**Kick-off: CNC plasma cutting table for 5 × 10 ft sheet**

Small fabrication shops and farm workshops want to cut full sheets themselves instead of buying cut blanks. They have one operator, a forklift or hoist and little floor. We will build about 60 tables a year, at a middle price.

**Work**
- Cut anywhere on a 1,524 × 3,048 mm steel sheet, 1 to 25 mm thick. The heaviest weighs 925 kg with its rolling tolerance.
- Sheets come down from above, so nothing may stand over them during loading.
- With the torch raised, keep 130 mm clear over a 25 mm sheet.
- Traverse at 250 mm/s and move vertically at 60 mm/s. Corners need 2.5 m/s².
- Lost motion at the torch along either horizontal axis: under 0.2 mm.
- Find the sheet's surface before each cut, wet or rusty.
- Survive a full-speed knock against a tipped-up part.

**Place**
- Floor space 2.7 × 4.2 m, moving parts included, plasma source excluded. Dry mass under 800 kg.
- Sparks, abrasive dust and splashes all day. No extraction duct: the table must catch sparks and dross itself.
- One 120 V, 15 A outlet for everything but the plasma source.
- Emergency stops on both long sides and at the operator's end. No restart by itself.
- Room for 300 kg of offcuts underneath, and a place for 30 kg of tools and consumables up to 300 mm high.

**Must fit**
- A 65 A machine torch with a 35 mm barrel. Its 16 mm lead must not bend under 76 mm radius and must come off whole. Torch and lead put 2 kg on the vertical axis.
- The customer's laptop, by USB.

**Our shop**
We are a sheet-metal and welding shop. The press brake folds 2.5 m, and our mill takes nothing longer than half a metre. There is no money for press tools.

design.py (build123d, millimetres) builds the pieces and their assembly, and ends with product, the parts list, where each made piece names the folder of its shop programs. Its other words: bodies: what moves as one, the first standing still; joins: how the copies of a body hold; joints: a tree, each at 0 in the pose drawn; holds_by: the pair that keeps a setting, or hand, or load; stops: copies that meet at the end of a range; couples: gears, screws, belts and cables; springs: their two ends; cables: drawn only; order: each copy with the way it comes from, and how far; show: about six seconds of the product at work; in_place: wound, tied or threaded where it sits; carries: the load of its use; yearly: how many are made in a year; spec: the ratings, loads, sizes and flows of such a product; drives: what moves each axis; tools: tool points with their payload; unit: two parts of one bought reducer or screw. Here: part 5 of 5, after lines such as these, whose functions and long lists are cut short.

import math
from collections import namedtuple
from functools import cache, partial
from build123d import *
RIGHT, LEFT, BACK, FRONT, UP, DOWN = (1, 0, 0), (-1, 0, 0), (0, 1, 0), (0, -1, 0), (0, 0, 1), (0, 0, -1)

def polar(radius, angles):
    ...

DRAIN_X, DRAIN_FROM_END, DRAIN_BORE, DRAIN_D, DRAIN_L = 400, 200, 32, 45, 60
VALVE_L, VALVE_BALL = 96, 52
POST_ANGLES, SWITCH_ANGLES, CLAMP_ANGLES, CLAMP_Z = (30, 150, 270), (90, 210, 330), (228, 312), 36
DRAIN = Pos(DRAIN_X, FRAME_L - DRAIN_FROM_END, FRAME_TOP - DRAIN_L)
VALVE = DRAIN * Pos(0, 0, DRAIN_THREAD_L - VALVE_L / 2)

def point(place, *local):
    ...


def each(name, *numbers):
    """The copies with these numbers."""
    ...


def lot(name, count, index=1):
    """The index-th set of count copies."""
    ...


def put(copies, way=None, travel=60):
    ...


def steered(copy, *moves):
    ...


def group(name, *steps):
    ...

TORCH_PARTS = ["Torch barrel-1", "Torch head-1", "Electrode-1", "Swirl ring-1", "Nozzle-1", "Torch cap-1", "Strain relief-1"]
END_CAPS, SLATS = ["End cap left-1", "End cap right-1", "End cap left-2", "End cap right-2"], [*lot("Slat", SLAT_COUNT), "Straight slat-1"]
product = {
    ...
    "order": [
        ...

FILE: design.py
        group("lifter", put("Lifter body-1"), put(["Z rail-1", "Z block-1"], FRONT), put(lot("Z rail screw", 8), FRONT), put("@saddle", FRONT),
              put(["Ball screw-1", "Ball nut-1"], UP, 400), put(lot("Flange screw", 4), UP, 130), put("Bearing housing-1", UP, 80), put(lot("Dowel", 2), BACK), put(lot("Housing screw", 2), BACK),
              *[put([f"Thrust bearing outer-{n}", f"Thrust bearing inner-{n}"], UP) for n in (1, 2)], put("Bearing retainer-1", UP), put(lot("Retainer screw", 4), UP),
              put("Screw spacer-1", UP), put("Lock nut-1", UP), put("Lock nut-2", UP), put("Long sensor-3", UP, 100), put(["Sensor nut-3", "Z stop nut-1"], UP), put("Z stop bolt-1", UP, 100),
              put(["Foot bearing outer-1", "Foot bearing inner-1"], DOWN), put("Lifter foot-1", DOWN), put(lot("Dowel", 2, 2), DOWN), put(lot("End plate screw", 3), DOWN),
              put(lot("Saddle screw", 4), FRONT), put("Coupling-1", UP), put("Lifter head-1", UP), put(lot("Dowel", 2, 3), UP), put(lot("End plate screw", 3, 2), UP),
              put(["Motor-4", "Rotor-4"], UP), put(lot("Motor screw", 4, 4), UP, 100)),
        put("@lifter", FRONT), put(lot("Lifter screw", 4), FRONT, 100), put("Lifter cover-1", FRONT), put(lot("Cover screw", 4), FRONT),
        group("mount", put("Torch plate-1"), put("Collar base-1", FRONT), put(lot("Collar base screw", 3), BACK), put(lot("Wire clip", 2), FRONT), put(each("Harness screw", 2, 3), FRONT),
              put("Float lug-1", BACK), put(lot("Float lug screw", 2), BACK)),
        put("@mount", FRONT), put(lot("Torch plate screw", 4), FRONT), put("Float post-1", UP), put("Seat ring-1", FRONT, 110), put(lot("Seat ring screw", 3), DOWN),
        group("collar", put("Torch collar-1"), put([*lot("Magnet", 3), *lot("Locating ball", 3)], DOWN, 20), put(lot("Crash switch", 3), UP), put(each("Sensor nut", 5, 6, 7), UP)),
        steered("@collar", [0, 0, 5], [0, -120, 0]), put(lot("Guide post", 3), UP),
        put(TORCH_PARTS, UP, 350), *[put(f"Torch screw-{n}", (x, y, 0), 25) for n, (x, y) in enumerate(polar(1, CLAMP_ANGLES), 1)],
        put("Short sensor-1", UP), put("Sensor nut-4", UP), put(["Plug block-2", "Lead clip-1", "Toothed washer-7"], BACK), put([*lot("Plug block screw", 2, 2), "Harness screw-1", "Earth screw-2"], BACK),
        put("Wire clip-3", LEFT, 20), put("Harness screw-4", LEFT, 20), put("Y chain end-1", UP), put(each("Chain screw", 1, 2), UP, 30),
        put([*lot("Trunk clip", 4), *lot("Lead clip", 3, 2)], DOWN), put(lot("Clip screw", 9)[2:], DOWN), put(["Lead plug-1", "Work plug-1"], RIGHT, 500), put(SLATS, UP),
    ],
    "show": [{"move": {"X": 250, "Y": -450}, "seconds": 1}, {"move": {"Z": -170}, "seconds": 0.7}, {"move": {"X": 1350}, "seconds": 1.2, "steady": True},
             {"move": {"Y": 900}, "seconds": 1.3, "steady": True}, {"move": {"X": 850, "Y": 1500}, "seconds": 0.8, "steady": True},
             {"move": {"X": 250}, "seconds": 0.7, "steady": True}, {"move": {"Y": -450}, "seconds": 1.6, "steady": True},
             {"move": {"Z": 0}, "seconds": 0.6}, {"move": {"X": 0, "Y": 0}, "seconds": 0.8}],
    "carries": [{"on": SLATS, "newtons": 9100}, {"on": ["Shelf-1"], "newtons": 300},
                {"on": lot("Store panel", 2), "newtons": 2943}],  # a 25 mm sheet; tools and consumables; short offcuts
    "spec": {"grams": 659000,
             "volts": 120, "watts": 700, "hot": {"Nozzle-1": 300},  # the nozzle's heat is an estimate
             "flows": [{"of": "water", "bar": 0.03, "in": point(DRAIN, 0, 0, DRAIN_L - 5), "out": point(VALVE, 0, 0, 5 - VALVE_L / 2), "open": {"drain": 90}, "shut": {"drain": 0}, "bore": 30}]},
}
